We keep losing standby jobs at hospitals and water works because all we can offer is an open generator. I want a sound-attenuated diesel generator set for outdoors that starts itself when the site closes a contact: 900 kW, 400 V, three-phase, 60 Hz, power factor 0.8. We'd build 60 a year. The engine is settled: a bought 34.5-litre V8 diesel, 997 kW at 1,800 rpm, with an SAE 0 flywheel housing and an SAE 18 flywheel. Fuel trucks couple with 3 in cam-and-groove and the driver must stay on the ground. Site cables come with two-hole NEMA lugs at 44.45 mm.

It has to run 3.5 hours at full load on its own fuel, and if the fuel store leaks, the whole contents must be caught. Fitters work on it standing up and out of the rain, with at least 450 mm to pass on both sides of the engine. Nobody may get locked in, and someone outside must be able to stop it. Expect 40 °C, driving rain, and 20 m/s gusts while people go in and out. As it travels, keep it within 6.6 m long, 3.8 m wide and 4.2 m high. The crane and the pad are good for 18 t with fuel in. There's no agreed decibel figure yet, but neighbours must notice the difference from an open set.

Factory cost should stay under 190,000 euros, engine included. We're a fabrication shop with our own winding department. Tooling money is tight, and we have only a few people who weld aluminium well, so don't lean on them for everything.

The designer's answer:

**What the brief works out to**

- Current: 900,000 / (√3 × 400 × 0.8) = 1,624 A.
- Shaft torque: 997 kW at 1,800 rpm is 5,289 N·m.
- Power budget: 900 kW out, about 45 kW alternator loss and 29 kW for the fan (300 N·m at 920 rpm) make 974 kW. That leaves 23 kW.
- Fuel: 997 kW × 0.21 kg/kWh / 0.84 kg/L is about 250 L/h, so 3.5 hours need 875 L that the engine can reach.

**1. A room round the set, not a tight canopy**

A canopy with lift-off panels would be narrower, but filters and belts would then be changed in the rain. A walk-in room must span the widest part beside the walkways, the air cleaners, which reach 910 mm from the centre. With 450 mm to pass and 76 mm of wall on each side, that needs 2,872 mm. I make the room 3,050 mm wide, which leaves 539 mm at the cleaners.

**2. Fuel under the floor**

A cubic metre of fuel inside the room, 450 wide and 1,800 high, would be over 1.2 m long and close a walkway. So the tank lies in the 460 mm deep base.

- It measures 1,800 × 2,880 × 250 and holds 1,233 L gross. A float valve shuts filling at 92%, or 1,136 L. The suction tube ends 25 mm above the floor and leaves 128 L, so about 1,008 L is usable.
- Two bulkheads, the side channels and a welded floor make a basin 1,944 × 2,940 mm round it. A whole leaked tankful stands about 200 mm deep there, with the deck 380 mm above the basin's floor.
- The truck's coupling is on the base's side. Its pipe leads through the tank to a stem whose rim stands 30 mm above the lid, so a leaking coupling can't drain the tank. The coupling is only 175 mm above the base's foot, and the driver has to stoop.

**3. Air straight through, and a slow fan**

Air enters one end, passes alternator and engine, and leaves through the radiator at the other.

- A 1,520 mm fan on the crankshaft would have a tip speed of 143 m/s, which is loud. Four belts over 250 and 480 mm pulleys bring it to about 937 rpm before slip, or 75 m/s.
- At 22 m³/s, about 600 kW of radiator heat warms the air by some 25 K.
- The inlet has ten sloping blades filled with wool. The gaps between them, 134 mm each, and the narrower ones at top and bottom give about 3 m², so the fan's air alone passes at some 7 m/s and carries rain in. A bought vane eliminator behind them sees under 4 m/s over its face and is made for 5. It drains into an outward-open sill.
- Eight hanging blades close the outlet by their own weight when the fan stops.

**4. A single-bearing alternator**

A two-bearing machine with a flexible coupling would be longer. There is 830 mm between the control panel and the air inlet, just enough to swing the panel's 800 mm door. So the rotor hangs on three 2 mm spring-steel discs bolted to the flywheel, with one ball bearing at the far end. That bearing floats 3 mm each way, for the crankshaft's end play and the warm shaft. A ground spigot 160 mm across centres rotor and discs.

**5. Springs under the set**

Engine, alternator and radiator share a skid of folded 10 mm channels on eight spring mounts. An estimated 9.3 t puts an average of 11.4 kN on each. At 15 kN for 25 mm they sink 19 mm, a natural frequency near 3.6 Hz against 30 Hz running speed. The load isn't shared evenly: the heaviest-loaded mount has to be worked out from the centre of mass, and kept under 15 kN, before the springs are ordered.

**6. Walls that are screwed, not welded**

Welding the 19 plain seams of the side walls would take 52 m of aluminium weld a set. Instead each wall is a row of folded pans, 2.5 mm aluminium and 75 mm deep, screwed flange to flange and sealed. A 610 mm panel weighs about 16 kg, where steel would weigh 45. Behind the skin lie 75 mm of mineral wool and a 0.8 mm perforated liner. Aluminium welding is kept to the doors and their frames, louvre, damper, roof and two drain outlets. Light walls stop less low-frequency noise than steel ones. Whether neighbours still notice enough of a difference stays open until the set is measured against an open one; if they don't, the outlet needs an attenuator first, and then the pans a heavier skin.

**7. Doors**

Two doors stand on one side, by the controls and by the engine. The key locks only the outside handle; lost motion in the spindle lets the inside lever open a locked door. Each leaf opens 95°; near full swing its stay is pushed aside by hand and takes its pin into a T-shaped pocket, which holds the leaf both ways. A 20 m/s gust is 240 Pa on 1.9 m², which puts about 0.8 kN on the stay. That holds for a leaf at rest; a loose one is thrown against its stop, or shut on a hand. Each leaf needs a damper that brakes it both ways, still to be sized.

The floor lies 460 mm above the pad, too far to step down in the rain with tools. Each door needs a step, fitted on site. The truck's coupling now lies under the middle of the engine's door, just where the step must stand, so it has to move along the base to between the doors, and its pipe in the tank with it.

**8. Output**

Copper bars 80 × 10 carry 1,624 A at 2.0 A/mm². They stand 50 mm apart on 100 mm posts and lead to a 2,000 A breaker. The load bars are drilled for the NEMA lugs. Two stop buttons in series, one on the panel and one on the outside of the inlet end, break the same circuit.

**9. The silencer travels separately**

On the roof its shell would reach 4.5 m and its stack nearly 4.8 m. It ships loose and is bolted to two roof bearers on site. Until then a rain cap closes the exhaust.

**Making it, 60 a year**

- Base, skid, panels, cabinets: laser-cut and folded, so there are no press tools. Inside radii are kept to standard punches.
- Skid ties, copper bars, bosses: sawn from stock sections, then bent, drilled or tapped where needed.
- Top rails and damper blades: extruded. About 700 m and 840 m a year repay a simple die each.
- Adaptor, end bracket, bearing cap, fan pulley: sand-cast iron. Spigots and bearing seats that must run true are turned in one setting.
- Main stator core: stamped. 1,200 laminations a core make 72,000 a year. The exciter's two cores need only 160 each, so they are laser-cut.
- Storm collar and silencer ends: spun.
- Bought: engine, breaker, controller, radiator cores, fan, belts, bearings, spring mounts, eliminator, tank fittings, batteries, hinges, locks, wool.

**Order of assembly**

1. Weld the tank, then the base round it.
2. Hang the doors in their frames, screw up and bolt down the walls, fit the spring mounts, add louvre and damper, seal and line.
3. Wind and close the alternator; build engine, alternator, radiator and cabinets on the skid.
4. Lower the batteries, then the set, through the open top; connect the hoses.
5. Bolt on the roof in one piece; fit vents, exhaust riser and rain cap.

**Check against the brief**

- 900 kW: to be tested; on paper there are 23 kW to spare.
- Start on a contact: to be tested.
- 3.5 hours: met, 4.0 hours.
- Leak caught: met. All 1,136 L stand about 200 mm deep in the basin, under a deck at 380 mm.
- Truck coupling from the ground, SAE 0 housing and SAE 18 flywheel, NEMA lugs: met. The 3 in adaptor sits 175 mm above the pad, the housing's bolt circle is 679.5 mm, the discs are 571.5 mm across, and the load bars' holes lie 44.45 mm apart.
- Passing width: missed on one side. There are 539 mm at the air cleaners, but the tank's vent pipes rise along the far wall and leave only 382 mm beside the batteries. The pipes must move toward the radiator, past the batteries, where the engine is narrower; their places between floor beams and rafters have to be worked out.
- Standing room: met, over 2.1 m in the walkways; the doors leave about 2.05 m under their stays.
- Way out when locked, outside stop: met. The inside lever needs no key, and the outside button is 1.18 m above the pad.
- Size as it travels: met, against 6.6 m long, 3.8 m wide and 4.2 m high. 5.94 m over stop button and earth pad, 3.35 m over the lifting lugs (3.40 m with its storage timbers), 3.69 m to the rain cap (3.79 m on the timbers).
- 18 t: met on estimates. The budget is 14.45 t with fuel, but the pieces add up to about 16.2 t; weigh the first one.
- 40 °C, driving rain: to be tested.
- Doors in gusts: missed until the leaves have their dampers, then to be tested.
- Noise: to be tested. The outlet has neither attenuator nor hood and is the weak side; a strict site must add one.
- 190,000 euros: not costed; that sum, engine included, has to be done before release. Folded panels, stock sections and few dies serve it.

**Still open**

The model below doesn't show these yet, and all four hold up its release:

- vent pipes clear of the batteries, with new holes in tank, deck and roof
- dampers on the doors
- steps at the doors
- the truck's coupling between the doors, with new holes in side channel, tank end and baffle

design.py (build123d, millimetres) builds the pieces and their assembly, and ends with product, the parts list, where each made piece names the folder of its shop programs. Its other words: bodies: what moves as one, the first standing still; joins: how the copies of a body hold; joints: a tree, each at 0 in the pose drawn; stops: copies that meet at the end of a range; loops: pins that close a linkage; couples: gears, screws, belts and cables; order: each copy with the way it comes from, and how far; show: about six seconds of the product at work; stands: false if it is held, hung or bolted down; mounted: what a wall, door or bench holds; beside: lies by the product; yearly: how many are made in a year; spec: the ratings, loads, sizes and flows of such a product; drives: what moves each axis; tools: tool points with their payload; harnesses: wires and cables with their ends, holds and runs, cut to length; fills: oil, gas, sand, potting or vacuum in a vessel, not drawn. Part 1 of 9:

FILE: design.py
"""Sound-attenuated diesel generator set: 900 kW, 400 V, 60 Hz, in a walk-in enclosure on a base fuel tank."""

from itertools import accumulate
from math import acos, asin, atan2, cos, degrees, dist, hypot, radians, sin, sqrt, tan

from build123d import *


# ---------------------------------------------------------------- main sizes
LENGTH = 5800
WIDTH = 3050
END, SIDE = LENGTH / 2, WIDTH / 2
TIMBER = (180, 3330, 100)
TIMBER_AT = [(-2610, 0), (2240, -60)]
BASE_H = 460
WALL_H = 2745
FLOOR = TIMBER[2] + BASE_H
CLEAR = {4: 4.5, 5: 5.5, 6: 6.6, 8: 9, 10: 11, 12: 13.5, 16: 17.5, 20: 22}
SCREW_CLEAR, SCREW_PILOT = 7, 5  # thread-forming screws 6.3
RIVET_HOLE = 5  # blind rivets 4.8
RELIEF = 1.5  # corner notches reach this far past a bend
WELD_PLAY = 0.15  # on the diameter, round a pipe that is welded in
DECK_PLAY = 3  # on the diameter, where a deck goes over several pipes at once
FIT_SLOT = (14, 20)  # for the enclosure's M10 bolts, under large washers: it takes up the stack of the panels
GASKET_T = 2

# ---------------------------------------------------------------- base and tank
CHANNEL_T, CHANNEL_R, CHANNEL_FLANGE, SIDE_FLANGE = 10, 12, 100, 120
BASE_IN = SIDE + 65 - SIDE_FLANGE  # backs of the side channels
WEB_OUT = BASE_IN + CHANNEL_T
LUG_X, LUG_T, LUG_REACH, LUG_EYE = 1680, 25, 205, 60
ANCHOR_X, ANCHOR_HOLE = (-2400, -800, 800, 2400), 22
DECK_T = 5
DECK_HALF = BASE_IN + 8
BULKHEAD_X, BULKHEAD_T = (-1350, -50, 1900, 2550), 6
BEAM_X, BEAM = (-2050, -700, 620, 1250), (150, 100, 10)
DECK_JOINTS = (CHANNEL_FLANGE - END, BULKHEAD_X[1], BULKHEAD_X[2], END - CHANNEL_FLANGE)
BASIN_X = (BULKHEAD_X[1] - CHANNEL_FLANGE / 2 + BULKHEAD_T, BULKHEAD_X[2] - CHANNEL_FLANGE / 2)
DRAIN_AT, DRAIN_HOLE, DRAIN_BOSS, PLUG_DEPTH = (1440, 90), 30, (55, 30), 17
BASIN_Z = DRAIN_AT[1] - DRAIN_HOLE / 2 - DECK_T  # the floor is level with the drain's lower edge
BASIN_BEARER = (100, 50, 4)
TANK, TANK_T, TANK_X = (1800, 2880, 250), 5, 910
TANK_FOOT = (40, 20, 2)
TANK_Z = BASIN_Z + DECK_T + TANK_FOOT[1]
BAFFLE_Y = (-870, -290, 290, 870)
WELD_SLOT, WELD_SLOT_X, WELD_SLOT_Y = (60, 10), range(-800, 801, 200), 14  # in the lid, over each baffle's flange
PORT_PROUD, PORT_Y = 40, -720
PORT_RISE = BASE_H - TANK_Z - TANK[2] + TANK_T + PORT_PROUD
FILL_AT, GAUGE_AT = (800, PORT_Y), (1000, PORT_Y)
SUPPLY_AT, RETURN_AT = (1580, PORT_Y), (1660, -200)  # a baffle stands between them
BASIN_VENT_AT, VENT_AT, RELIEF_AT = ((x, 1350) for x in (100, 280, 460))  # along the far wall, between two rafters
LEAK_AT = (1829, PORT_Y)
PIPE_1, PIPE_2, PIPE_3, PIPE_4, PIPE_6, PIPE_12 = (33.7, 3.2), (60.3, 3.9), (88.9, 3), (114.3, 6), (168.3, 7.1), (323.9, 4)  # outside and wall
NPT_PITCH, NPT_4_PITCH = 2.209, 3.175  # 11.5 and 8 threads to the inch
ROOF_VENTS = [(VENT_AT, PIPE_2), (RELIEF_AT, PIPE_4), (BASIN_VENT_AT, PIPE_4)]
NOZZLE = {PIPE_2: (75, 12), PIPE_4: (130, 14), PIPE_6: (180, 12)}  # heavy tube, turned down to each pipe size
NOZZLE_NECK = DECK_T + PORT_PROUD
TANK_PORTS = [(FILL_AT, PIPE_6), (GAUGE_AT, PIPE_2), (VENT_AT, PIPE_2), (SUPPLY_AT, PIPE_2), (RETURN_AT, PIPE_2), (RELIEF_AT, PIPE_4)]
INLET_AT, INLET_PAD, INLET_PAD_T, INLET_PCD = (1290, 175), 250, 20, 190
INLET_NECK_L, INLET_BORE = WEB_OUT - TANK[1] / 2 + 12, 80
FILL_START = (INLET_AT[0], TANK_T - TANK[1] / 2)  # the fill pipe runs through the tank from here to the tower
FILL_SLANT = degrees(atan2(FILL_START[0] - FILL_AT[0], FILL_AT[1] - FILL_START[1]))
FILL_ELBOW_D, FILL_ELBOW_REACH, FILL_SOCKET = 100, 75, (45, 65)  # its thread, above the fill pipe's axis
DROP_TUBE, DROP_TUBE_Z, OVERFILL_SEAT, RING_FLOAT = (130, 1.5), (70, 245), 200, (148, 80, 145)  # the float: diameter, from, to
FLOOR_DRAINS, FLOOR_DRAIN = ((-2500, -2470), (-900, 0, 900)), (12, 100)  # slots in the deck behind the louvre
CABLE_WAY_AT, CABLE_WAY = (-1030, -710), (460, 200)
EARTH_PAD, EARTH_PAD_T, EARTH_THREAD, NEMA_PITCH, NEMA_HOLE = (100, 40), 60, 25, 44.45, 14.25
EARTH_PAD_AT = (EARTH_PAD[1] / 2 - BASE_IN, 65)  # upright, at the outlet end's near corner: y, z

# ---------------------------------------------------------------- walls
SKIN, LINER_T = 2.5, 0.8
WALL_D, LIP, FOOT, LEDGE = 75, 40, 45, 60
PANEL_R = 3  # the usual punch for 2.5 mm 5052-H32; it keeps the corner notches small
FASCIA_R = 5
NOTCH = SKIN + PANEL_R + RELIEF
CORNER_W, NARROW_W, WIDE_W, JAMB_W = 460, 305, 610, 152.5
DOOR_W, DOOR_H, SILL_H = 915, 2135, 60
HEAD_Z = SILL_H + DOOR_H
BAYS = [("Corner", CORNER_W), ("Narrow", NARROW_W), ("Switch", NARROW_W), ("Latch", JAMB_W), ("Door", DOOR_W), ("Hinge", JAMB_W),
        ("Narrow", NARROW_W), ("Wide", WIDE_W), ("Switch", NARROW_W), ("Latch", JAMB_W), ("Door", DOOR_W), ("Hinge", JAMB_W),
        ("Narrow", NARROW_W), ("Narrow", NARROW_W), ("Corner", CORNER_W)]
FAR_BAYS = [("Corner", CORNER_W), *[("Wide", WIDE_W)] * 8, ("Corner", CORNER_W)]
WALLS = NEAR_WALL, FAR_WALL = [[(kind, x + w / 2, w) for (kind, w), x in zip(row, accumulate((w for _, w in row), initial=-END))] for row in (BAYS, FAR_BAYS)]
DOOR_X = [x for kind, x, _ in NEAR_WALL if kind == "Door"]
EDGE = 24  # screws and rivets from a panel's edge
SEAM_Z = (200, 980, WALL_H - 980, WALL_H - 200)
LINER_END = 100  # rivets from a liner's top and bottom
FOOT_BOLT_OUT, FOOT_BOLT_IN, FOOT_BOLT_END = -25, 40, 25
RAIL_SCREW_Y, GABLE_SCREW_Y = 23, 20  # the rail's bolts bear on the ledge right beside its bend
SEALANT_W = 10
WOOL_T, WOOL_GAP = 75, LIP + 1  # the liner squeezes a slab, which damps it; a slab clears its panel's lips and screws
LINER_RETURN = 16  # in the room's corners
SWITCH_Z = (820, 680)
OUTLET_OFF, OUTLET_Z, OUTLET_D = 76, 177, 65  # oil and coolant drains, astride a seam
OUTLET_STEPS = [(-25, OUTLET_D), (15, 28), (80, 19), (120, 14)]  # each step: start, diameter; the last is the bore
OUTLET_SOCKET = 48
OUTLET_X = (WIDE_W / 2 - OUTLET_OFF, WIDE_W / 2 + OUTLET_OFF)
END_W = WIDTH - 2 * WALL_D

# ---------------------------------------------------------------- doors
LEAF_W, LEAF_H, LEAF_T = 893, 2120, 50
HINGE_GAP, HINGE_T, KNUCKLE = 8, 2, 12
LEAF_X = DOOR_W / 2 - HINGE_GAP - LEAF_W / 2
DOOR_Z = SILL_H + DOOR_H / 2
HINGE_AT = (DOOR_W / 2 - HINGE_GAP / 2, -KNUCKLE / 2)
HINGE_RIVET_Y, HINGE_RIVET_Z, HINGE_STAGGER = 17, (-980, -490, 0, 490, 980), 30
EDGE_RIVET_Y, EDGE_RIVET_Z = 38, (-900, 150, 900)
HANDLE_X, HANDLE_Z = 100 - DOOR_W / 2, 990
HANDLE_ON_LEAF = (HANDLE_X - LEAF_X, HANDLE_Z - DOOR_Z)
ROSE_SCREW_Z = (-40, -100)
KEEPER_X, KEEPER_PITCH, KEEPER_T = JAMB_W / 2 - 45, 130, 15
KEEPER_W, KEEPER_EDGE, KEEPER_RAMP = 60, 37, (14, 4)  # its edge toward the door; the ramp's length and rise
TONGUE_Y, TONGUE_T, TONGUE_L = SKIN + KEEPER_T + 0.2, 8, 130
LATCH_SLOT = (12.5, 28, -125, 20)  # across and along the door's edge, from the spindle
LATCH_HATCH = (-64, 90, -115, 22)  # in the door's liner, from the spindle
SEAL_T, SEAL_WALL, STOP = 8, 1.5, (30, 5)
DOOR_SWING, HANDLE_SWING = 95, 90
STAY_PIVOT, STAY_PIN, STAY_Z = (-250, 125), (-420, 125), HEAD_Z - 50  # on the door and on the frame, from the hinge pin
STAY_W, STAY_T, STAY_SLOT = 32, 5, 10.3
STAY_GATE, STAY_POCKET = (18, 15), 8  # the hold-open pocket: back from the slot's end, and aside; its length between centres
FRAME_BRACKET = (30, 30, STAY_PIN[1] + HINGE_AT[1] - LEAF_T - SEAL_T - STOP[1])  # width, thickness, reach
DOOR_BRACKET, DOOR_RIB = (40, 10, STAY_PIVOT[1] + HINGE_AT[1] - SKIN), (42, 22)  # the rib's depth in the middle and at its ends
DRIP_W, DRIP_RIVET_X, DRIP_RIVET_Z = DOOR_W + 2 * JAMB_W, (-420, 0, 420), 45
LEVER_END = 82
LATCH_SPINDLE, LATCH_WING, LATCH_WING_Y, HANDLE_BOSS = 16, (13.5, 2.5), (-28, -20), (30, 34)  # a wing: reach, half its thickness; the boss: journal, collar

# ---------------------------------------------------------------- roof
RAIL_T, EAVE = 5, 40
RAIL_BEAD = (30, 15)  # the eave's edge, which the roof bolts are tapped into: width, depth
RAIL_RIB = (26, 9)  # on top of the rail, for the thread of the wall's bolts: width, height
ROOF_Z = FLOOR + WALL_H + RAIL_T
ROOF_END = END - EAVE
FASCIA_H, FASCIA_TOP = 157, 50
ROOF_PITCH = 1.5  # degrees
SPLICE_X = -440
ROOF_BOLT_X, ROOF_BOLT_OUT = [305 * (k - 8.5) for k in range(18)], -22
ROOF_SEAM, SEAM_STRIP_W = 960, 60  # the two seams lie this far from the middle
END_SHEET_X = (ROOF_SEAM + ROOF_END) / 2
RAFTER_PITCH, RAFTER_FLANGE, RAFTER_Z = 560, 70, 10
ROOF_BAYS = [RAFTER_PITCH * (k + 0.5) for k in range(-5, 5)]
CEILING_RIVET_X, CEILING_RIVET_Y = 12, (-1200, 0, 1200)
EXHAUST_X, THIMBLE_D = RAFTER_PITCH / 2, 460
CURB, CURB_TOP, THIMBLE_H, BOOT_H = 580, 330, 280, 80
CURB_WEEP, CURB_WEEP_X = (40, 15), (-230, 0, 230)
STORM_COLLAR, COLLAR_T, COLLAR_R, COLLAR_RISE = (THIMBLE_D + 8, 35), 1.5, 5, 12  # inside: diameter, depth; it clears the thimble's top by its rise
BEARER_W, BEARER_TOP, BEARER_BOLT = RAFTER_PITCH + RAIL_T, 380, 235
BEARER_X = [RAFTER_PITCH * k - (RAFTER_FLANGE - SKIN) / 2 for k in (-0.5, -2.5)]  # each leg stands over a rafter's web
HATCH_D, HATCH_H = 300, 250  # over the radiator's cap
FLANGE_12 = (483, 431.8, 12, 20)  # 12 in Class 150 pattern: outside, bolt circle, holes, thickness
FLANGE_HOLE, PIPE_SETBACK = 25, 5  # a pipe ends short of its flange's face, for the inner fillet
RAIN_CAP_T, RAIN_CAP_H, RAIN_PIVOT, RAIN_SWING = 6, 45, (255, 57), 80

# ---------------------------------------------------------------- the set, about the crank axis at the flywheel housing's face
BED_X, BED, ISOLATOR_H, ISOLATOR_BOLT = (-1500, 2700), (150, 20), 150, 120
ISOLATOR_X = (BULKHEAD_X[0], BULKHEAD_X[1], BEAM_X[3], BULKHEAD_X[3])
SKID_X, SKID, SKID_IN, SKID_TOP = (-1620, 2780), (100, 300, 10), 420, -450
SKID_BOLT_Y, SKID_PAD = 475, (80, 60, 20)
SKID_TIE_X, SKID_TIE = (-1300, -100, 1750, 2575), (100, 150, 6)
SKID_LIFT_X, LIFT_HOLE = (-600, 2020), 80  # for lifting bars, to either side of the set's centre of mass; the front one passes under the belt guard
CRANK_Z = FLOOR + BED[1] + ISOLATOR_H + SKID[1] - SKID_TOP
BANK, DECK_HEIGHT, BORE, STROKE, BORE_PITCH = 30, 620, 170, 190, 290  # a 60 degree V8
ROD_L, ROD_W, JOURNAL_D, CRANKPIN_D, WRIST_D = 380, 60, 160, 135, 70
THROWS = [(445 + BORE_PITCH * k, angle) for k, angle in enumerate((0, 90, 270, 180))]
CYLINDERS = [(x + side * ROD_W / 2, side, angle) for side in (-1, 1) for x, angle in THROWS]
BLOCK_X, ENGINE_FRONT = (230, 1530), 1730
ENGINE_BOLT_X = (290, 390, 1370, 1470)
TURBO_Z, EXHAUST_Z, CLEANER_Y = 1050, 1280, 690
TURBINE_Y, BEARING_HOUSING_Y, COMPRESSOR_Y, COOLER_X = 265, 400, 465, (600, 1480)
LINER_D, JACKET_D, JACKET = 194, 216, (340, 590)  # wet liners: the water stands between these heights of the bore
CAMSHAFT_AT, WATER_RAIL_AT, WATER_RETURN_AT, MANIFOLD_AT = (380, 150), (490, 192), (550, 0), (800, -250)  # along a bank's bores, and outward from them
HEAD_H, COVER_TOP, VALVE_AT, PUSHROD_AT, INLET_DUCT_AT, GAS_PORT = 150, 280, 38, (45, 142), (-75, -122), (48, 80, 60)  # the port: x, z, diameter
OIL_COOLER_AT, WATER_PUMP_AT, WATER_RISER_AT, STARTER_AT = (470, -60), (520, -60), (830, 450), (455, -135)
CHARGING_AT, CHARGING_D, CHARGING_END, CHARGING_AMPS = (520, 190), 170, 1290, 35  # the engine's gear-driven charging alternator: y, z; its free end
CHARGING_STUD, CHARGING_TIE = (CHARGING_END + 35, CHARGING_AT[0] + CHARGING_D / 2 + 10, CHARGING_AT[1]), (WATER_RISER_AT[0], 545, CHARGING_AT[1])
RING_GEAR, RING_GEAR_R, RING_TEETH, PINION_TEETH, STARTER_MODULE = (120, 160), 370, 183, 12, 4
BELLOWS_H, CUFF, LAGGING_T = 400, 80, 50
SAE_BORE, SAE_PCD, SAE_OD = 647.7, 679.5, 711  # SAE 0 housing
DISC_D, DISC_PCD, DISC_X, DISC_T = 571.5, 542.9, 15.7, 2  # SAE 18 flywheel
HUB_X, HUB_D, HUB_PCD, FLYWHEEL_R = DISC_X - 3 * DISC_T, 250, 195, 315
HUB_SPIGOT, CLAMP_RING_T, CENTRING_PLAY = (160, 15), 10, 0.03  # the spigot passes through the discs into the ring: diameter, length
FOOT_T = 25

# ---------------------------------------------------------------- alternator: 4 poles, 48 slots, 1,125 kVA
FRAME_X, FRAME_D, FRAME_T = (-1480, -260), 900, 12
RING_D, RING_BORE, RING_T, RING_PCD = 980, 860, 28, 940
EAR_R, EAR_HOLE = 535, 50
CORE_X, CORE_L, STATOR_D, STATOR_BORE, AIR_GAP = -740, 600, 800, 540, 4
SLOTS, SLOT_W, SLOT_DEPTH, END_TURNS = 48, 16, 45, 150
SLOT_MOUTH, TOOTH_TIP = 4, 3  # half-closed slots keep the wire in
LANDING, LANDING_R = 40, STATOR_D / 2 - 5
POLE_W, SHOE_W, POLE_ROOT, SHOE_R, COIL_T = 170, 290, 125, 205, 40
COIL_STEP, WEDGE_L, WEDGE_X, WEDGE_TOP, WEDGE_SEAT, WEDGE_THREAD = 15, 180, (-140, 140), 238, 18, 62
COIL_SUPPORT = (720, 80, 25)
DAMPER_BAR_D, DAMPER_BAR_R, DAMPER_BAR_ANGLES, CAGE_T = 16, 250, (-17, 0, 17), 5
SHAFT = [(0, 130), (-120, 140), (-230, 170), (-440, 150), (-1200, 130), (-1330, 120), (-1495, 100), (-1566, 60), (-1605, 45), (-1660, 0)]  # each step: start, diameter
HUB_KEY, FAN_KEY, CORE_KEY = (-60, 100, 32, 18), (-175, 90, 36, 20), (CORE_X, 400, 36, 20)  # DIN 6885: middle, length, width, height
PRESS, BEARING_PRESS, SPIGOT_PLAY, LEAD_IN = 0.06, 0.03, 0.1, 2
FAN_SHRINK = 0.22  # the aluminium hub goes on hot, and still grips at 100 C
BEARING_SEAT, BEARING_SLIDE = 0.02, 0.04  # the 6320: m5 on the shaft, G7 in the bracket
SEAT_OVERSIZE = (PRESS, FAN_SHRINK, 0, PRESS, PRESS, PRESS, BEARING_SEAT, 0, PRESS)  # of each step of the shaft
ADAPTOR_BORE, ADAPTOR_D = 600, 644
EXCITER_X, EXCITER_L, EXCITER_D, EXCITER_BORE, ARMATURE_SLOTS = -1370, 80, 420, 284, 24
PILOT_X, PILOT_L, PILOT_D, PILOT_BORE, PILOT_SLOTS, PILOT_SLOT = -1638, 40, 190, 112, 24, (7, 18)  # the pilot exciter: 8 magnet poles, 95 V 120 Hz
PILOT_ENDS, PILOT_ENDS_R, MAGNET_D, MAGNET_COLLAR, MAGNET_SEAT, GLUE_PLAY = 22, 84, 110, 108, 100, 0.2
BEARING_6320, BEARING_6312 = (100, 215, 47), (60, 130, 31)
LOCK_NUT_X, BEARING_FLOAT = SHAFT[6][0] - BEARING_6320[2], 3  # each way: for the stack of lengths, the crank's end play and the warm shaft
BRACKET_T, BRACKET_END, CAP_PCD, SCREEN_PCD = 25, -1550, 255, 850
ALTERNATOR_BOLT_X, GUSSET_X = (-1240, -500), (-1170, -570)
LEAD_WAY = (-1340, -1050, -40, 270)
DIODE_WAY, DIODE_COVER, DIODE_COVER_SCREW = (-1400, -1210, -110, 110), (220, 2, 40), 17.5  # a hand hole to the rectifier; its cover: width, thickness, arc
VOLTS, AMPS, HERTZ, FIELD_AMPS, EXCITER_AMPS = 400, 1624, 60, 60, 5.5

# ---------------------------------------------------------------- cooling
FAN_Z, FAN_D, FAN_X, FAN_PCD, FAN_SPIGOT = 590, 1520, 2230, 220, (160, 8)
BELT_X, BELT_PITCH, BELTS = 1920, 19, 4  # SPB
CRANK_PULLEY, FAN_PULLEY, PULLEY_W = 250, 480, 100
SPINDLE_SEAT = (1875, 2050)
FAN_PLATE, FAN_PLATE_BOLT, SPINDLE_ROOT = (230, 25), 90, 80
IDLER_AT, IDLER_D, IDLER_STUD = (-248, 230), 160, (24, 60, 50)  # inside the belts' slack run: y, z; its stud: thread, shoulder, journal
IDLER_PLATE, IDLER_BOLT, SLACKEN, TAKE_UP = (160, 180), 60, 40, 60  # the idler slides in and out by these; the fan stays centred in its ring
IDLER_BOLTS = [(IDLER_AT[0] + (SLACKEN - TAKE_UP) / 2, IDLER_AT[1] + z) for z in (-IDLER_BOLT, IDLER_BOLT)]
JACK_AT = (ENGINE_FRONT + FAN_PLATE[1] / 2, IDLER_AT[0] + IDLER_PLATE[0] / 2)  # where the jacking screw meets the idler's plate: x, y
JACK_BOSS, JACK_L = (JACK_AT[1] + SLACKEN + 2, JACK_AT[1] + SLACKEN + 25), 150
FAN_SPACER, SPINDLE_WASHER = (75, 61, SPINDLE_SEAT[1] - SPINDLE_SEAT[0] - 2 * BEARING_6312[2]), (75, CLEAR[16], 10)
BELT_GUARD_HALF, BELT_GUARD_T, BELT_GUARD_SPLIT = 400, 2, -100
RADIATOR_X, RADIATOR_D, RADIATOR_SIZE = 2575, 250, 1750
HEADER_H, HEADER_T, HEADER_CAP = 150, 5, 30
MODULE_PORT, COCK_Z, COCK_THREAD, SENDER_THREAD = 70, -45, 20, 16
MODULE_Y = [350 * k for k in range(-2, 3)]
HEADER_Z = (FAN_Z - (RADIATOR_SIZE + HEADER_H) / 2, FAN_Z + (RADIATOR_SIZE + HEADER_H) / 2)
RADIATOR_BACK = RADIATOR_X - RADIATOR_D / 2
POST_FLANGE, POST_T, POST_BOLT = 60, 5, 70
RADIATOR_BOLT, RADIATOR_FOOT = 165, HEADER_Z[0] - HEADER_H / 2 - SKID_TOP
STUB_X = RADIATOR_BACK - 100
BRACE, BRACE_GAUGE, BRACE_Y = (50, 5), 30, 165  # an angle: leg and wall; its holes from the heel
BRACE_ENDS = [(1420, 1080), (RADIATOR_BACK - 50, HEADER_Z[1] + 20)]  # its two bolts: x, z
SHROUD_D, SHROUD_T, SHROUD_SCREW_Y, SHROUD_SCREW_Z = 120, 2, 912, (-780, 0, 780)
FAN_RING_D, GUARD_X, GUARD_PCD, GUARD_ANGLES, GUARD_FLANGE = 1550, 2160, 1600, (-75, 0, 75), (40, 8)
GUARD_BOLT, GUARD_HOLE = 8, 10  # ISO 273 coarse: it takes up the scatter of a welded wire guard
CARRIER, CARRIER_Y = (8, 30), (105, 330, 560)  # flat bars on edge, on the fan guard's inner side
FINGER_GAP = 8  # the widest slot in a guard
WATER_PIPE, WATER_Y = (88.9, 3), 620
WATER_HOSE_D, HOSE_L, HOSE_GAP = 100, 160, 40
HOSE_BEAD, PIPE_STAY = (92, 5), (25, 40)  # the bead that a clip stands behind: across, long
HOSE_NECK = (48, 1, 3)  # on a pipe the bead is left standing by a turned neck: length, depth, ramp
HOSE_D, HOSE_BORE = 29, 19  # fuel and drain hoses
UNSTRETCHED = 0.97  # a hose's bore, of its spigot
THERMOSTAT_AT, FILLER_AT = (1630, 0, 1000), (RADIATOR_X, -WATER_Y)
PIPE_STAY_ALONG = (THERMOSTAT_AT[0] - BRACE_ENDS[0][0]) / (BRACE_ENDS[1][0] - BRACE_ENDS[0][0])  # the share of a brace at which it passes the top pipe
PIPE_STAY_AT = (THERMOSTAT_AT[0], 0, BRACE_ENDS[0][1] + PIPE_STAY_ALONG * (BRACE_ENDS[1][1] - BRACE_ENDS[0][1]))
LOUVRE_W, LOUVRE_D, LOUVRE_PITCH, LOUVRE_BLADE, LOUVRE_TILT, BLADE_LIP = 2290, 360, 260, (320, 50), 45, 20
SILL_UPSTAND, HEAD_UPSTAND = 80, 30
ELIMINATOR, VANE_PITCH, VANE_T = (LOUVRE_W - 2 * SKIN, 80, WALL_H - 2 * SKIN), 25, 1.2
DAMPER_BOX, DAMPER_PITCH, DAMPER_AXIS_Y, DAMPER_SWING = (150, 40, 3), 215, 110, 70
BUSH_D, BLADE_L, BLADE_BORE, BLADE_PIN, PIN_SEAT = 14, RADIATOR_SIZE - 5, 9, 10, 30
DAMPER_W = RADIATOR_SIZE + 2 * DAMPER_BOX[1]
DAMPER_Z = CRANK_Z + FAN_Z - FLOOR
BLADE_Z = [RADIATOR_SIZE / 2 - 15 - DAMPER_PITCH * k for k in range(8)]
INLET_SIDE_W, OUTLET_SIDE_W = (END_W - LOUVRE_W) / 2, (END_W - DAMPER_W) / 2
OUTLET_SILL_Z, OUTLET_HEAD_Z = (0, DAMPER_Z - DAMPER_W / 2), (DAMPER_Z + DAMPER_W / 2, WALL_H)
END_SCREW_X, CORNER_SCREW_X = (-600, 0, 600), (END_W - INLET_SIDE_W) / 2
GABLE_SCREW_X = (-CORNER_SCREW_X, *END_SCREW_X, CORNER_SCREW_X)

# ---------------------------------------------------------------- output and control
BOX_X, BOX_W, BOX_T, BOX_LIP = -1100, 700, 2, 30
TERMINAL_Y, TERMINAL_Z = (-530, 330), (510, 860)
SADDLE_X, SADDLE_W, SADDLE_T, SADDLE_BOLT = 270, 600, 8, (322, 240)
CABINET_D, CABINET_Z = 240, (-480, TERMINAL_Z[1])
OUTRIGGER, OUTRIGGER_X, OUTRIGGER_BOLT_Y = (80, 8, 50), 300, (-580, -720)  # an angle: leg, wall, holes from the heel
BAR, BAR_BEND, POLE_PITCH = (80, 10), 12, 130  # 1,624 A at 2.0 A/mm2
POLE_X = [POLE_PITCH * (k - 1.5) for k in range(4)]  # N, L1, L2, L3
INSULATOR_H, INSULATOR_Y, TRANSFORMER_Y, SENSE_Y, BAR_END = 100, -130, -290, -420, 120
INSERT, INSERT_GROOVE, INSERT_PROUD = (20, 32, 24), (16, 18, 22), 0.5  # diameter, length, thread depth; diameter, from, to
BAR_Z = TERMINAL_Z[0] + BOX_T + INSULATOR_H
BREAKER, BREAKER_Z, BREAKER_BOLT = (520, 225, 410), 200, (195, 170)
BREAKER_RAIL, BREAKER_RAIL_GAUGE = (50, 6), 30  # an angle: leg and wall; its holes from the heel
TAB_Y, TAB_HOLE_Z, VENT_Z, BARRIER = 100, 255, (-400, 720), (4, 250)
BAR_TIE, BAR_COMB, COMB_SCREW = (450, 50, 15), (640, 10, 60), 300  # they brace the line bars against 1.3 kN/m in a short circuit
CONTROL, CONTROL_Z, CONTROL_LIP, CONTROL_SILL, CONTROL_FLOOR_T = (800, 250, 600), 820, 50, 26, 4
PLATE, PLATE_FLANGE, PLATE_BOLT_X, PLATE_SCREW_Z = (600, 540, 20), 40, 280, 230
CONTROL_BOLTS = [(x, z) for x in (-PLATE_BOLT_X, PLATE_BOLT_X) for z in (-250, -20)]
LEG, LEG_X, LEG_BOLT_Z = (40, SKID_IN - CONTROL[0] / 2), BOX_X - (BOX_W + CONTROL[1]) / 2, (-600, 660)
DIN_RAIL, DIN_RAIL_L, DIN_RIVET_X, UPPER_RAIL, LOWER_RAIL = (35, 27, 7.5, 1), 450, 205, 15, -180  # DIN rail: over the lips, trough, depth, thickness
DIN_UNITS = {"Site switch": (2, 17.5, 90), "Heater breaker": (1, 17.5, 90), "Auxiliary breaker": (1, 17.5, 90), "Control breaker": (1, 17.5, 90), "Fuse holder": (3, 17.5, 90),
             "Battery charger": (3, 8, 124), "Short terminal strip": (3, 8, 54), "Long terminal strip": (12, 8, 54), "Engine terminal strip": (17, 8, 54)}  # ways, pitch, height
CLAMP_Y = -22  # the mouths of their terminals, from the rail
REGULATOR, REGULATOR_AT, RELAY_BOARD, RELAY_BOARD_AT = (170, 100), (150, 215), (130, 80), (-80, 225)
BOARD_T, BOARD_HOLE_IN, STANDOFF = 2, 6, (7.1, 12)
REGULATOR_PINS, SENSING_PINS, RELAY_PINS = "X1 X2 F+ F-".split(), "L1 N".split(), "STOP RUN_COIL RUN START_COIL START TRIP_COIL TRIP +24V +24V 0V 0V".split()
PILOT_VOLTS, EXCITER_OHMS, DC_VOLTS, DC_AMPS = 95, 11, 24, {"RUN": 3, "START": 2, "TRIP": 1}
BATTERY_ANCHOR = (40, 10, 60)  # outside, thread, height
BATTERY, BATTERY_AT, BATTERY_PITCH = (518, 276, 220), (650, 760), 518.5
POST_AT, POST_D, POST_H = (BATTERY[0] / 2 - 40, 95), (19.5, 17.9), 17  # battery posts, plus and minus
MASTER_AT, MASTER_BODY, MASTER_SCREW, MASTER_STUD = (1000, 482), (100, 76, 44), 62, (28, 48, 22)  # the battery switch; its studs: x, y, z

# ---------------------------------------------------------------- ways of the wiring
PLATE_TIES = {"inlet": (-220, -85, "X"), "feeders": (-115, -85, "X"), "side": (-245, 15, "Z"), "crown": (-215, 115, "X"),
              "battery": (-20, -100, "X"), "engine": (55, -100, "X"), "remote": (170, -100, "X"), "lower_hinge": (235, -100, "X"), "low": (20, -45, "Z"), "high": (20, 70, "Z"),
              "relay": (-25, 130, "X"), "field": (145, 110, "X"), "upper_hinge": (235, 110, "X")}  # bridges for cable ties: x, z, the way of the bundle
PLATE_STUDS, DOOR_STUD = [(-235, -140), (235, -245)], (300, -230)
FLOOR_ENTRIES, ENTRY_Y = {"site": (-300, 32), "heater": (-200, 20), "lamps": (-135, 16), "battery": (-60, 20), "stop": (30, 16), "engine": (110, 25), "remote": (200, 16)}, -100  # x, thread
GROMMET_AT, GROMMET_HOLE = (-345, 733), 32  # between terminal box and control cabinet: y, z
LOOM_BAR, LOOM_BAR_Z = (20, 3), GROMMET_AT[1] + 22
DOOR_BAR, DOOR_BAR_X, DOOR_BAR_Z = (480, 15, 20), 75, (100, -150)  # length, width, rise
SKID_TIES, LOW_TIES, LOOM_Z, LOW_TIE_Z = range(-1430, 2200, 300), [(1000, -1), (1560, 1), (1850, -1)], -510, -690
LEG_TIES, LINK_TIES, TRIP_TIE, EXCITER_TIE = (300, 0, -300), [(-305, 250), (-305, -100)], (-250, 480), (-245, -110)
COWL_TIES = [(-460, -860, "Y"), (-740, -860, "Y"), *((-860, z, "Z") for z in range(-700, 900, 300))]  # on the fan shroud: y, z
OVERFLOW_SPIGOT, OVERFLOW_TIES = (-65, 0, 14), [(-825, z, "Z") for z in (650, 325, -325, -650)]
ENGINE_TIES, ENGINE_TIE_Y = [(560, -1, -10), (560, -1, -140), (560, -1, -270), (700, 1, -270)], 375  # x, side, z
EARTH_X, FOOT_EARTH_Y, SKID_EARTH_Z, DECK_EARTH_Y = -700, -390, -660, -250
GOVERNOR, GOVERNOR_AT = (300, 50, 180), (790, -340, -290)
PICKUP_AT, PICKUP_GAP = (140, 135, 396), 0.8  # x, angle from the top, radius of its boss
OIL_SENDER_AT, COOLANT_SENDER_X, SENDER_H = (620, -480, 75), 550, 45
HEATER_AT, HEATER_THREAD, HEATER_H = (1625, WATER_Y, HEADER_Z[0] - 55), (47.8, 2.309), 120  # G 1 1/2
CONDUIT, CONDUIT_R, CONDUIT_Y, HUB_DEPTH = (25, 1.5), 100, 25, 20
LAMP, LAMP_Z, LAMP_HUB_Z, SWITCH_H, ROCKER_Y, ROCKER_SWING = (940, 100), HEAD_Z + LINER_END, 28, 210, 46, 12
STUB_AT, UNDERFLOOR = (LEG_X, 330), -200
STOP_BOX, STOP_Z, DECK_GLAND_AT = (80, 56, 130), 720, (-1600, -330)  # the outside stop, round the corner from the first door
STOP_POST_AT, STOP_CONDUIT_Z = (-END - STOP_BOX[1] / 2, (INLET_SIDE_W - END_W) / 2), -DECK_T - BEAM[1] - PIPE_1[0] / 2  # its conduit lies under a floor beam
STOP_SLANT = degrees(atan2(DECK_GLAND_AT[1] - STOP_POST_AT[1], DECK_GLAND_AT[0] - STOP_POST_AT[0]))
STOP_OFFSET = (STOP_BOX[1] - PIPE_1[0]) / 2 / cos(radians(STOP_SLANT))  # an offset bend brings the conduit from the box's hub onto the channel's web
STOP_CONDUIT = [(0, 0, STOP_Z - STOP_BOX[2] / 2 + HUB_DEPTH), (0, 0, 120), (STOP_OFFSET, 0, 0), (STOP_OFFSET, 0, -300), (850, 0, STOP_CONDUIT_Z),
                (round(dist(STOP_POST_AT, DECK_GLAND_AT), -1) - 130, 0, STOP_CONDUIT_Z)]
STOP_WINDOW = (-50, 20, -315, -180)  # in that web, under the weld: from the conduit, and from the floor

# ---------------------------------------------------------------- silencer, lying beside the enclosure for transport
SILENCER_AT, SILENCER_TURN = (4165, -1410), 92
SILENCER_D, SILENCER_L, SILENCER_T, SILENCER_Z, DISH, DISH_KNUCKLE = 760, 2270, 3, 540, 190, 130
CROWN = ((SILENCER_D / 2 - DISH_KNUCKLE) ** 2 + DISH ** 2 - DISH_KNUCKLE ** 2) / (2 * (DISH - DISH_KNUCKLE))
CROWN_ANGLE = degrees(atan2(SILENCER_D / 2 - DISH_KNUCKLE, CROWN - DISH))
SILENCER_INLET, STACK_AT, STACK_TOP, ELBOW_R = 350, 3060, 1170, 457
PARTITION_AT, CHOKE_D, CHOKE_L, CHOKE_OFF = (800, 1550), 220, 500, 200
SILENCER_DRAIN, WEEP_D = (1450, 24), 40  # along the shell, bore; the partitions' weep notches
CRADLE_AT, RUNNER, RUNNER_Y, RUNNER_X = (750, 2000), (100, 50, 6), 280, (620, 2400)
SHIELD_BOSS = (50, 16, 30)  # outside, thread, height
BOSS_AT = [700 + 630 * k + d for k in range(3) for d in (0, 250)]
FLASHING, FLASHING_D, FLASHING_HOLE, FLASHING_LEAN, FLASHING_AT = 600, 75, 340, 18, 380


# ================================================================ features
# Sections across X lie in (y, z), across Y in (x, z), across Z in (x, y).
CUT = Mode.SUBTRACT
WAY = {"X": (1, 0, 0), "Y": (0, 1, 0), "Z": (0, 0, 1)}
BOTH = (-1, 1)


def across(axis, at):
    return {"X": Plane.YZ.offset(at), "Y": Plane.XZ.offset(-at), "Z": Plane.XY.offset(at)}[axis]


def circle_of(d, n, start=0):
    return [(d / 2 * cos(radians(start + 360 * k / n)), d / 2 * sin(radians(start + 360 * k / n))) for k in range(n)]


def grid(us, vs):
    return [(u, v) for u in us for v in vs]


def corners(u, v):
    return grid((-u, u), (-v, v))


def turn(point, angle):
    (u, v), a = point[:2], radians(angle)
    return (u * cos(a) - v * sin(a), u * sin(a) + v * cos(a), *point[2:])


def oblong(u0, u1, v0, v1, r=0):
    return [(u0, v0, r), (u1, v0, r), (u1, v1, r), (u0, v1, r)]


def symmetric(half):
    """An outline from its right half."""
    return [*half, *((-p[0], *p[1:]) for p in reversed(half) if p[0])]


def around(outline, n, start=0):
    return [[turn(p, start + 360 * k / n) for p in outline] for k in range(n)]


def face_of(outline):
    """A face from corners (u, v) or (u, v, radius)."""
    points = [p[:2] for p in outline]
    clockwise = sum(a[0] * b[1] - b[0] * a[1] for a, b in zip(points, points[1:] + points[:1])) < 0
    with BuildSketch() as sketch:
        Polygon(*(points[::-1] if clockwise else points), align=None)
        for r in {p[2] for p in outline if len(p) > 2 and p[2]}:
            fillet([v for v in sketch.vertices() if any(p[2:] == (r,) and dist(p[:2], (v.X, v.Y)) < 1e-4 for p in outline)], r)
    return sketch.face()


def prisms(axis, outlines, start, end, mode=Mode.ADD):
    faces = [face_of(outline) for outline in outlines]
    with BuildSketch(across(axis, min(start, end))) as sketch:
        add(faces)
    extrude(sketch.sketch, abs(end - start), dir=WAY[axis], mode=mode)


def drafted(root, tip, start, end, n, first=0, blend=0, mode=Mode.ADD):
    """n cast ribs or windows round X, each tapering from one outline to another; blend is the fillet at a rib's root."""
    rib = loft([across("X", x) * face_of(outline) for x, outline in ((start, root), (end, tip))], ruled=True, mode=Mode.PRIVATE)
    add([Rot(first + 360 * k / n, 0, 0) * rib for k in range(n)], mode=mode)
    if blend:
        fillet(edges(Select.NEW), blend)


def prism(axis, outline, start, end, mode=Mode.ADD):
    prisms(axis, [outline], start, end, mode)


def block(x0, x1, y0, y1, z0, z1, mode=Mode.ADD):
    with Locations(((x0 + x1) / 2, (y0 + y1) / 2, (z0 + z1) / 2)):
        Box(abs(x1 - x0), abs(y1 - y0), abs(z1 - z0), mode=mode)


def rounds(axis, d, start, end, at=((0, 0),), bore=0, mode=Mode.ADD):
    with BuildSketch(across(axis, min(start, end))) as sketch:
        with Locations(*at):
            Circle(d / 2)
            if bore:
                Circle(bore / 2, mode=CUT)
    extrude(sketch.sketch, abs(end - start), dir=WAY[axis], mode=mode)


def holes(axis, d, start, end, at=((0, 0),)):
    if at:
        rounds(axis, d, start, end, at, mode=CUT)


def fit_slots(start, end, at):
    with BuildSketch(across("Z", start)) as sketch:
        with Locations(*at):
            SlotOverall(*FIT_SLOT[::-1])
    extrude(sketch.sketch, end - start, mode=CUT)


def tube(axis, size, start, end, at=((0, 0),)):
    rounds(axis, size[0], start, end, at, bore=size[0] - 2 * size[1])


def box_section(axis, size, start, end):
    u, v, wall = size[0] / 2, size[1] / 2, size[2]
    prism(axis, oblong(-u, u, -v, v), start, end)
    prism(axis, oblong(wall - u, u - wall, wall - v, v - wall), start, end, CUT)


def hexagon(axis, flats, start, end, mode=Mode.ADD):
    prism(axis, circle_of(flats / cos(radians(30)), 6), start, end, mode)


def turned(axis, profile, mode=Mode.ADD):
    """Revolves corners (place along the axis, radius)."""
    plane, about = {"X": (Plane.XY, Axis.X), "Y": (Plane.YZ, Axis.Y), "Z": (Plane.ZX, Axis.Z)}[axis]
    face = face_of(profile)
    with BuildSketch(plane) as sketch:
        add(face)
    revolve(sketch.sketch, about, mode=mode)


def folded(axis, path, t, start, end, r=None):
    """Sheet of thickness t to the left of a path, with bends of inside radius r (one thickness if left out)."""
    r = r or t
    lefts = [((a[1] - b[1]) / dist(a, b), (b[0] - a[0]) / dist(a, b)) for a, b in zip(path, path[1:])]
    near, far = [], []
    for (u, v), m, n in zip(path, lefts[:1] + lefts, lefts + lefts[-1:]):
        reach, hand = t / (1 + m[0] * n[0] + m[1] * n[1]), m[0] * n[1] - m[1] * n[0]
        radii = (0, 0) if m == n else (r + t, r) if hand > 0 else (r, r + t)
        near.append((u, v, radii[0]))
        far.append((u + (m[0] + n[0]) * reach, v + (m[1] + n[1]) * reach, radii[1]))
    prism(axis, near + far[::-1], start, end)


def tray(w, h, depth, t, r=None):
    """A pan with its face on y = 0 and four flanges toward +y, notched at the corners."""
    notch = t + (r or t) + RELIEF
    folded("Z", [(-w / 2, depth), (-w / 2, 0), (w / 2, 0), (w / 2, depth)], t, notch - h / 2, h / 2 - notch, r)
    folded("X", [(depth, h / 2), (0, h / 2), (0, -h / 2), (depth, -h / 2)], t, notch - w / 2, w / 2 - notch, r)


def piped(points, d, radius, bore=0):
    """A pipe or hose through points, with bends of that radius."""
    with BuildLine() as path:
        FilletPolyline(*points, radius=radius)
    with BuildSketch(Plane(points[0], z_dir=Vector(points[1]) - Vector(points[0]))) as sketch:
        Circle(d / 2)
        if bore:
            Circle(bore / 2, mode=CUT)
    sweep(sketch.sketch, path.wire())


def cored(points, d, radius):
    """A passage in one of the engine's castings, sixteen-sided"""
    with BuildLine() as path:
        FilletPolyline(*points, radius=radius)
    with BuildSketch(Plane(points[0], z_dir=Vector(points[1]) - Vector(points[0]))) as sketch:
        RegularPolygon(d / 2, 16)
    sweep(sketch.sketch, path.wire(), mode=CUT)


def tie_bridges(axis, start, end, ties, size=(4, 6, 10)):
    """A pair of slots astride each bundle (u, v, the axis that it follows), for a cable tie. size: width, length, pitch."""
    (w, length, pitch), upright = size, "Y" if axis == "Z" else "Z"
    pair = [oblong(-length / 2, length / 2, (side * pitch - w) / 2, (side * pitch + w) / 2, w / 4) for side in BOTH]
    prisms(axis, [[(u + a, v + b, r) for a, b, r in (turn(p, 90 * (way == upright)) for p in slot)] for u, v, way in ties for slot in pair], start, end, CUT)


# ================================================================ standard parts
HEXAGON = {5: (8, 3.5, 4.7), 6: (10, 4, 5.2), 8: (13, 5.3, 6.8), 10: (16, 6.4, 8.4), 12: (18, 7.5, 10.8), 16: (24, 10, 14.8), 20: (30, 12.5, 18)}  # flats, head, nut
WASHER = {10: (30, 2.5, "large"), 12: (29, 3, "conical"), 16: (39, 4, "conical")}  # ISO 7093 and DIN 6796


def make_bolt(d, length):
    """ISO 4017."""
    with BuildPart() as bolt:
        hexagon("Z", HEXAGON[d][0], 0, HEXAGON[d][1])
        rounds("Z", d, -length, 0)
    return bolt.part


def make_nut(d):
    """ISO 4032."""
    with BuildPart() as nut:
        hexagon("Z", HEXAGON[d][0], 0, HEXAGON[d][2])
        holes("Z", d, 0, HEXAGON[d][2])
    return nut.part


def make_weld_nut():
    """ISO 21670, M8, as welded; its flange spreads the load on thin sheet."""
    with BuildPart() as nut:
        rounds("Z", 22.5, 0, 2.5)
        hexagon("Z", HEXAGON[8][0], 2.5, 10)
        holes("Z", 8, 0, 10)
    return nut.part


def make_washer_bolt(d, length):
    """ISO 4017 with a captive washer; the length counts from under the washer."""
    across_washer, t = WASHER[d][:2]
    with BuildPart() as bolt:
        rounds("Z", across_washer, 0, t)
        hexagon("Z", HEXAGON[d][0], t, t + HEXAGON[d][1])
        rounds("Z", d, -length, 0)
    return bolt.part


def make_pan_screw():
    """ISO 7045, M4 x 8."""
    with BuildPart() as screw:
        turned("Z", [(-8, 0), (-8, 2), (0, 2), (0, 4), (3.1, 4, 1.5), (3.1, 0)])
        prisms("Z", around(oblong(-2, 2, -0.4, 0.4), 4)[:2], 1, 3.1, CUT)
    return screw.part


def make_stud():
    """Self-clinching, M6 x 16."""
    with BuildPart() as stud:
        rounds("Z", 6, 0, 16)
    return stud.part


def make_tapping_screw():
    """ISO 7053, 6.3 x 19."""
    with BuildPart() as screw:
        rounds("Z", 13.5, 0, 1)
        hexagon("Z", 10, 1, 5.9)
        rounds("Z", 6.3, -19, 0)
    return screw.part


def make_rivet(grip):
    """A 4.8 blind rivet, as set."""
    with BuildPart() as rivet:
        rounds("Z", 9.5, 0, 1.4)
        rounds("Z", 4.8, -grip, 0)
        rounds("Z", 6.5, -grip - 3, -grip)
    return rivet.part


def make_shoulder_screw():
    """ISO 7379, 10 x 6, M8."""
    with BuildPart() as screw:
        rounds("Z", 16, 0, 7)
        rounds("Z", 10, -6, 0)
        rounds("Z", 8, -16, -6)
        hexagon("Z", 5, 3, 7, CUT)
    return screw.part


def make_ring(d, bore, length):
    """A plain ring along z: washers, spacers, bearing rings, lengths of pipe."""
    with BuildPart() as ring:
        rounds("Z", d, 0, length, bore=bore)
    return ring.part


def make_pipe(size, length):
    return make_ring(size[0], size[0] - 2 * size[1], length)


def race(bearing):
    return bearing[0] + 0.32 * (bearing[1] - bearing[0])


def make_inner_ring(bearing):
    return make_ring(race(bearing), bearing[0], bearing[2])


def make_outer_ring(bearing):
    return make_ring(bearing[1], race(bearing) + 0.1, bearing[2])


# ================================================================ base and fuel tank
def foot_bolts(w, middle=True):
    """Along a panel's foot: one at each seam, and one in the middle of a wide panel; a jamb has one."""
    return [0] if w == JAMB_W else [FOOT_BOLT_END - w / 2, *([0] if middle and w > NARROW_W else []), w / 2 - FOOT_BOLT_END]


def flanks(w):
    """The middles of an end wall's two side panels."""
    return [side * (END_W - w) / 2 for side in BOTH]


def side_bolts(wall):
    return [x + b for kind, x, w in wall for b in foot_bolts(w, wall == NEAR_WALL or kind == "Corner")]


INLET_BOLTS = [*(x + b for x in flanks(INLET_SIDE_W) for b in (-INLET_SIDE_W / 4, INLET_SIDE_W / 4)), *END_SCREW_X]
OUTLET_BOLTS = [*(x + b for x in flanks(OUTLET_SIDE_W) for b in (-OUTLET_SIDE_W / 4, OUTLET_SIDE_W / 4)), *END_SCREW_X]
GLAND_SCREWS = corners(CABLE_WAY[0] / 2 - 20, CABLE_WAY[1] / 2 + 20)


def make_side_channel(wall):
    """Folded plate, flanges outward; the near one has the fuel inlet and the basin's drain."""
    with BuildPart() as channel:
        folded("X", [(-SIDE_FLANGE, 0), (0, 0), (0, BASE_H), (-SIDE_FLANGE, BASE_H)], CHANNEL_T, -END, END, CHANNEL_R)
        line = BASE_IN - SIDE + FOOT_BOLT_OUT
        holes("Z", 10, BASE_H - CHANNEL_T, BASE_H, grid(side_bolts(wall), [line]))
        holes("Z", ANCHOR_HOLE, 0, CHANNEL_T, grid(ANCHOR_X, [line]))
        if wall == NEAR_WALL:
            holes("Y", PIPE_4[0] + 1, -CHANNEL_T, 0, [INLET_AT])
            holes("Y", DRAIN_HOLE, -CHANNEL_T, 0, [DRAIN_AT])
    return channel.part

def make_end_channel(bolts):
    with BuildPart() as channel:
        folded("X", [(CHANNEL_FLANGE, BASE_H), (0, BASE_H), (0, 0), (CHANNEL_FLANGE, 0)], CHANNEL_T, -BASE_IN, BASE_IN, CHANNEL_R)
        holes("Z", 10, BASE_H - CHANNEL_T, BASE_H, grid(bolts, [FOOT_BOLT_IN]))
        if bolts == INLET_BOLTS:  # the outside stop's conduit lies on the web, welded down both its sides, and turns in through a window
            x, (left, right, low, high) = -STOP_POST_AT[1] - STOP_OFFSET * sin(radians(STOP_SLANT)), STOP_WINDOW
            prism("Y", oblong(x + left, x + right, BASE_H + low, BASE_H + high, 15), 0, CHANNEL_T, CUT)
    return channel.part


def make_lifting_lug():
    low, high, toe, snipe = CHANNEL_T, BASE_H - CHANNEL_T, CHANNEL_T - SIDE_FLANGE, CHANNEL_R + 3
    with BuildPart() as lug:
        prism("X", [(0, low + snipe), (-snipe, low), (toe, low), (-LUG_REACH, BASE_H / 2, 90), (toe, high), (-snipe, high), (0, high - snipe)], -LUG_T / 2, LUG_T / 2)
        holes("X", LUG_EYE, -LUG_T / 2, LUG_T / 2, [(80 - LUG_REACH, BASE_H / 2)])
    return lug.part


def make_bulkhead():
    half, top = CHANNEL_FLANGE / 2, BASE_H - DECK_T
    with BuildPart() as bulkhead:
        folded("Y", [(half, top), (-half, top), (-half, 0), (half, 0)], BULKHEAD_T, -BASE_IN, BASE_IN, 8)
    return bulkhead.part


def make_floor_beam():
    with BuildPart() as beam:
        box_section("Y", BEAM, -BASE_IN, BASE_IN)
    return beam.part


def make_basin_floor():
    with BuildPart() as plate:
        block(0, BASIN_X[1] - BASIN_X[0], -BASE_IN, BASE_IN, 0, DECK_T)
    return plate.part


def make_basin_bearer():
    """From bulkhead to bulkhead, under one of the tank's feet."""
    with BuildPart() as bearer:
        box_section("X", BASIN_BEARER, 0, BASIN_X[1] - BASIN_X[0])
    return bearer.part


def make_rear_deck():
    (x, y), (w, d), (gap, length) = CABLE_WAY_AT, CABLE_WAY, FLOOR_DRAIN
    with BuildPart() as deck:
        block(*DECK_JOINTS[0:2], -DECK_HALF, DECK_HALF, 0, DECK_T)  # the tread pattern is left off
        prism("Z", oblong(x - w / 2, x + w / 2, y - d / 2, y + d / 2, 20), 0, DECK_T, CUT)
        holes("Z", 6, 0, DECK_T, [(x + u, y + v) for u, v in GLAND_SCREWS])
        for at, play in ((RISER_AT, WELD_PLAY), (STUB_AT, DECK_PLAY)):  # the floor conduit is located by the leg that meets the riser
            holes("Z", PIPE_1[0] + play, 0, DECK_T, [at])
        holes("Z", 16, 0, DECK_T, [DECK_GLAND_AT])
        prisms("Z", [oblong(u - gap / 2, u + gap / 2, v - length / 2, v + length / 2, 4) for u, v in grid(*FLOOR_DRAINS)], 0, DECK_T, CUT)
    return deck.part


def make_tank_deck():
    with BuildPart() as deck:
        block(*DECK_JOINTS[1:3], -DECK_HALF, DECK_HALF, 0, DECK_T)
        for at, size in TANK_PORTS:
            holes("Z", size[0] + DECK_PLAY, 0, DECK_T, [at])
        for at, size in ((LEAK_AT, PIPE_2), (BASIN_VENT_AT, PIPE_4)):
            holes("Z", size[0] + WELD_PLAY, 0, DECK_T, [at])
    return deck.part


def make_front_deck():
    with BuildPart() as deck:
        block(*DECK_JOINTS[2:4], -DECK_HALF, DECK_HALF, 0, DECK_T)
    return deck.part


def make_gland_plate():
    """Aluminium, so that no steel closes round one phase; it is drilled on site for the load cables."""
    u, v = CABLE_WAY[0] / 2 + 20, CABLE_WAY[1] / 2 + 35
    with BuildPart() as plate:
        prism("Z", oblong(-u, u, -v, v, 10), 0, RAIL_T)
        holes("Z", CLEAR[6], 0, RAIL_T, GLAND_SCREWS)
    return plate.part


def make_mounting_rail():
    """Flat bar on the decks, over the cross members; tapped for four isolators."""
    w, t = BED
    with BuildPart() as rail:
        block(*BED_X, -w / 2, w / 2, 0, t)
        holes("Z", 16, 0, t, [(x + side * ISOLATOR_BOLT, 0) for x, side in grid(ISOLATOR_X, BOTH)])
    return rail.part


def make_earth_pad():
    """Two M12 at the NEMA pitch."""
    length, w = EARTH_PAD
    with BuildPart() as pad:
        block(-length / 2, length / 2, -w / 2, w / 2, 0, EARTH_PAD_T)
        holes("Z", 12, EARTH_PAD_T - EARTH_THREAD, EARTH_PAD_T, [(side * NEMA_PITCH / 2, 0) for side in BOTH])
    return pad.part


def make_tank_trough():
    half, rim = TANK[0] / 2, TANK[2] - TANK_T
    with BuildPart() as trough:
        folded("Y", [(-half, rim), (-half, 0), (half, 0), (half, rim)], TANK_T, -TANK[1] / 2, TANK[1] / 2)
    return trough.part


def make_tank_end(inlet):
    half, rim = TANK[0] / 2 - TANK_T, TANK[2] - TANK_T
    with BuildPart() as plate:
        prism("Y", symmetric([(half, TANK_T, TANK_T), (half, rim)]), 0, TANK_T)
        if inlet:
            holes("Y", INLET_BORE, 0, TANK_T, [(INLET_AT[0] - TANK_X, INLET_AT[1] - TANK_Z)])
    return plate.part


def make_tank_baffle():
    """Welded to the floor and the lid, it ties the two against the pressure."""
    half, rim, pipe = TANK[0] / 2 - 40, TANK[2] - TANK_T, INLET_AT[1] - TANK_Z
    with BuildPart() as baffle:
        folded("X", [(40, rim), (0, rim), (0, TANK_T)], 3, -half, half)
        holes("Y", 50, 0, 3, grid(range(-600, 601, 400), (75, 175)))
        prism("Y", oblong(-80, 80, pipe - 55, pipe + 55, 20), 0, 3, CUT)  # the fill pipe passes the first one
    return baffle.part


def make_tank_lid():
    """Its slots are welded shut onto the baffles."""
    with BuildPart() as lid:
        block(-TANK[0] / 2, TANK[0] / 2, -TANK[1] / 2, TANK[1] / 2, 0, TANK_T)
        for (x, y), size in TANK_PORTS:
            holes("Z", NOZZLE[size][0] + WELD_PLAY, 0, TANK_T, [(x - TANK_X, y)])
        with BuildSketch():
            with Locations(*grid(WELD_SLOT_X, [y + WELD_SLOT_Y for y in BAFFLE_Y])):
                SlotOverall(*WELD_SLOT)
        extrude(amount=TANK_T, mode=CUT)
    return lid.part


def make_tank_foot():
    with BuildPart() as foot:
        box_section("X", TANK_FOOT, 50 - TANK[0] / 2, TANK[0] / 2 - 50)
    return foot.part
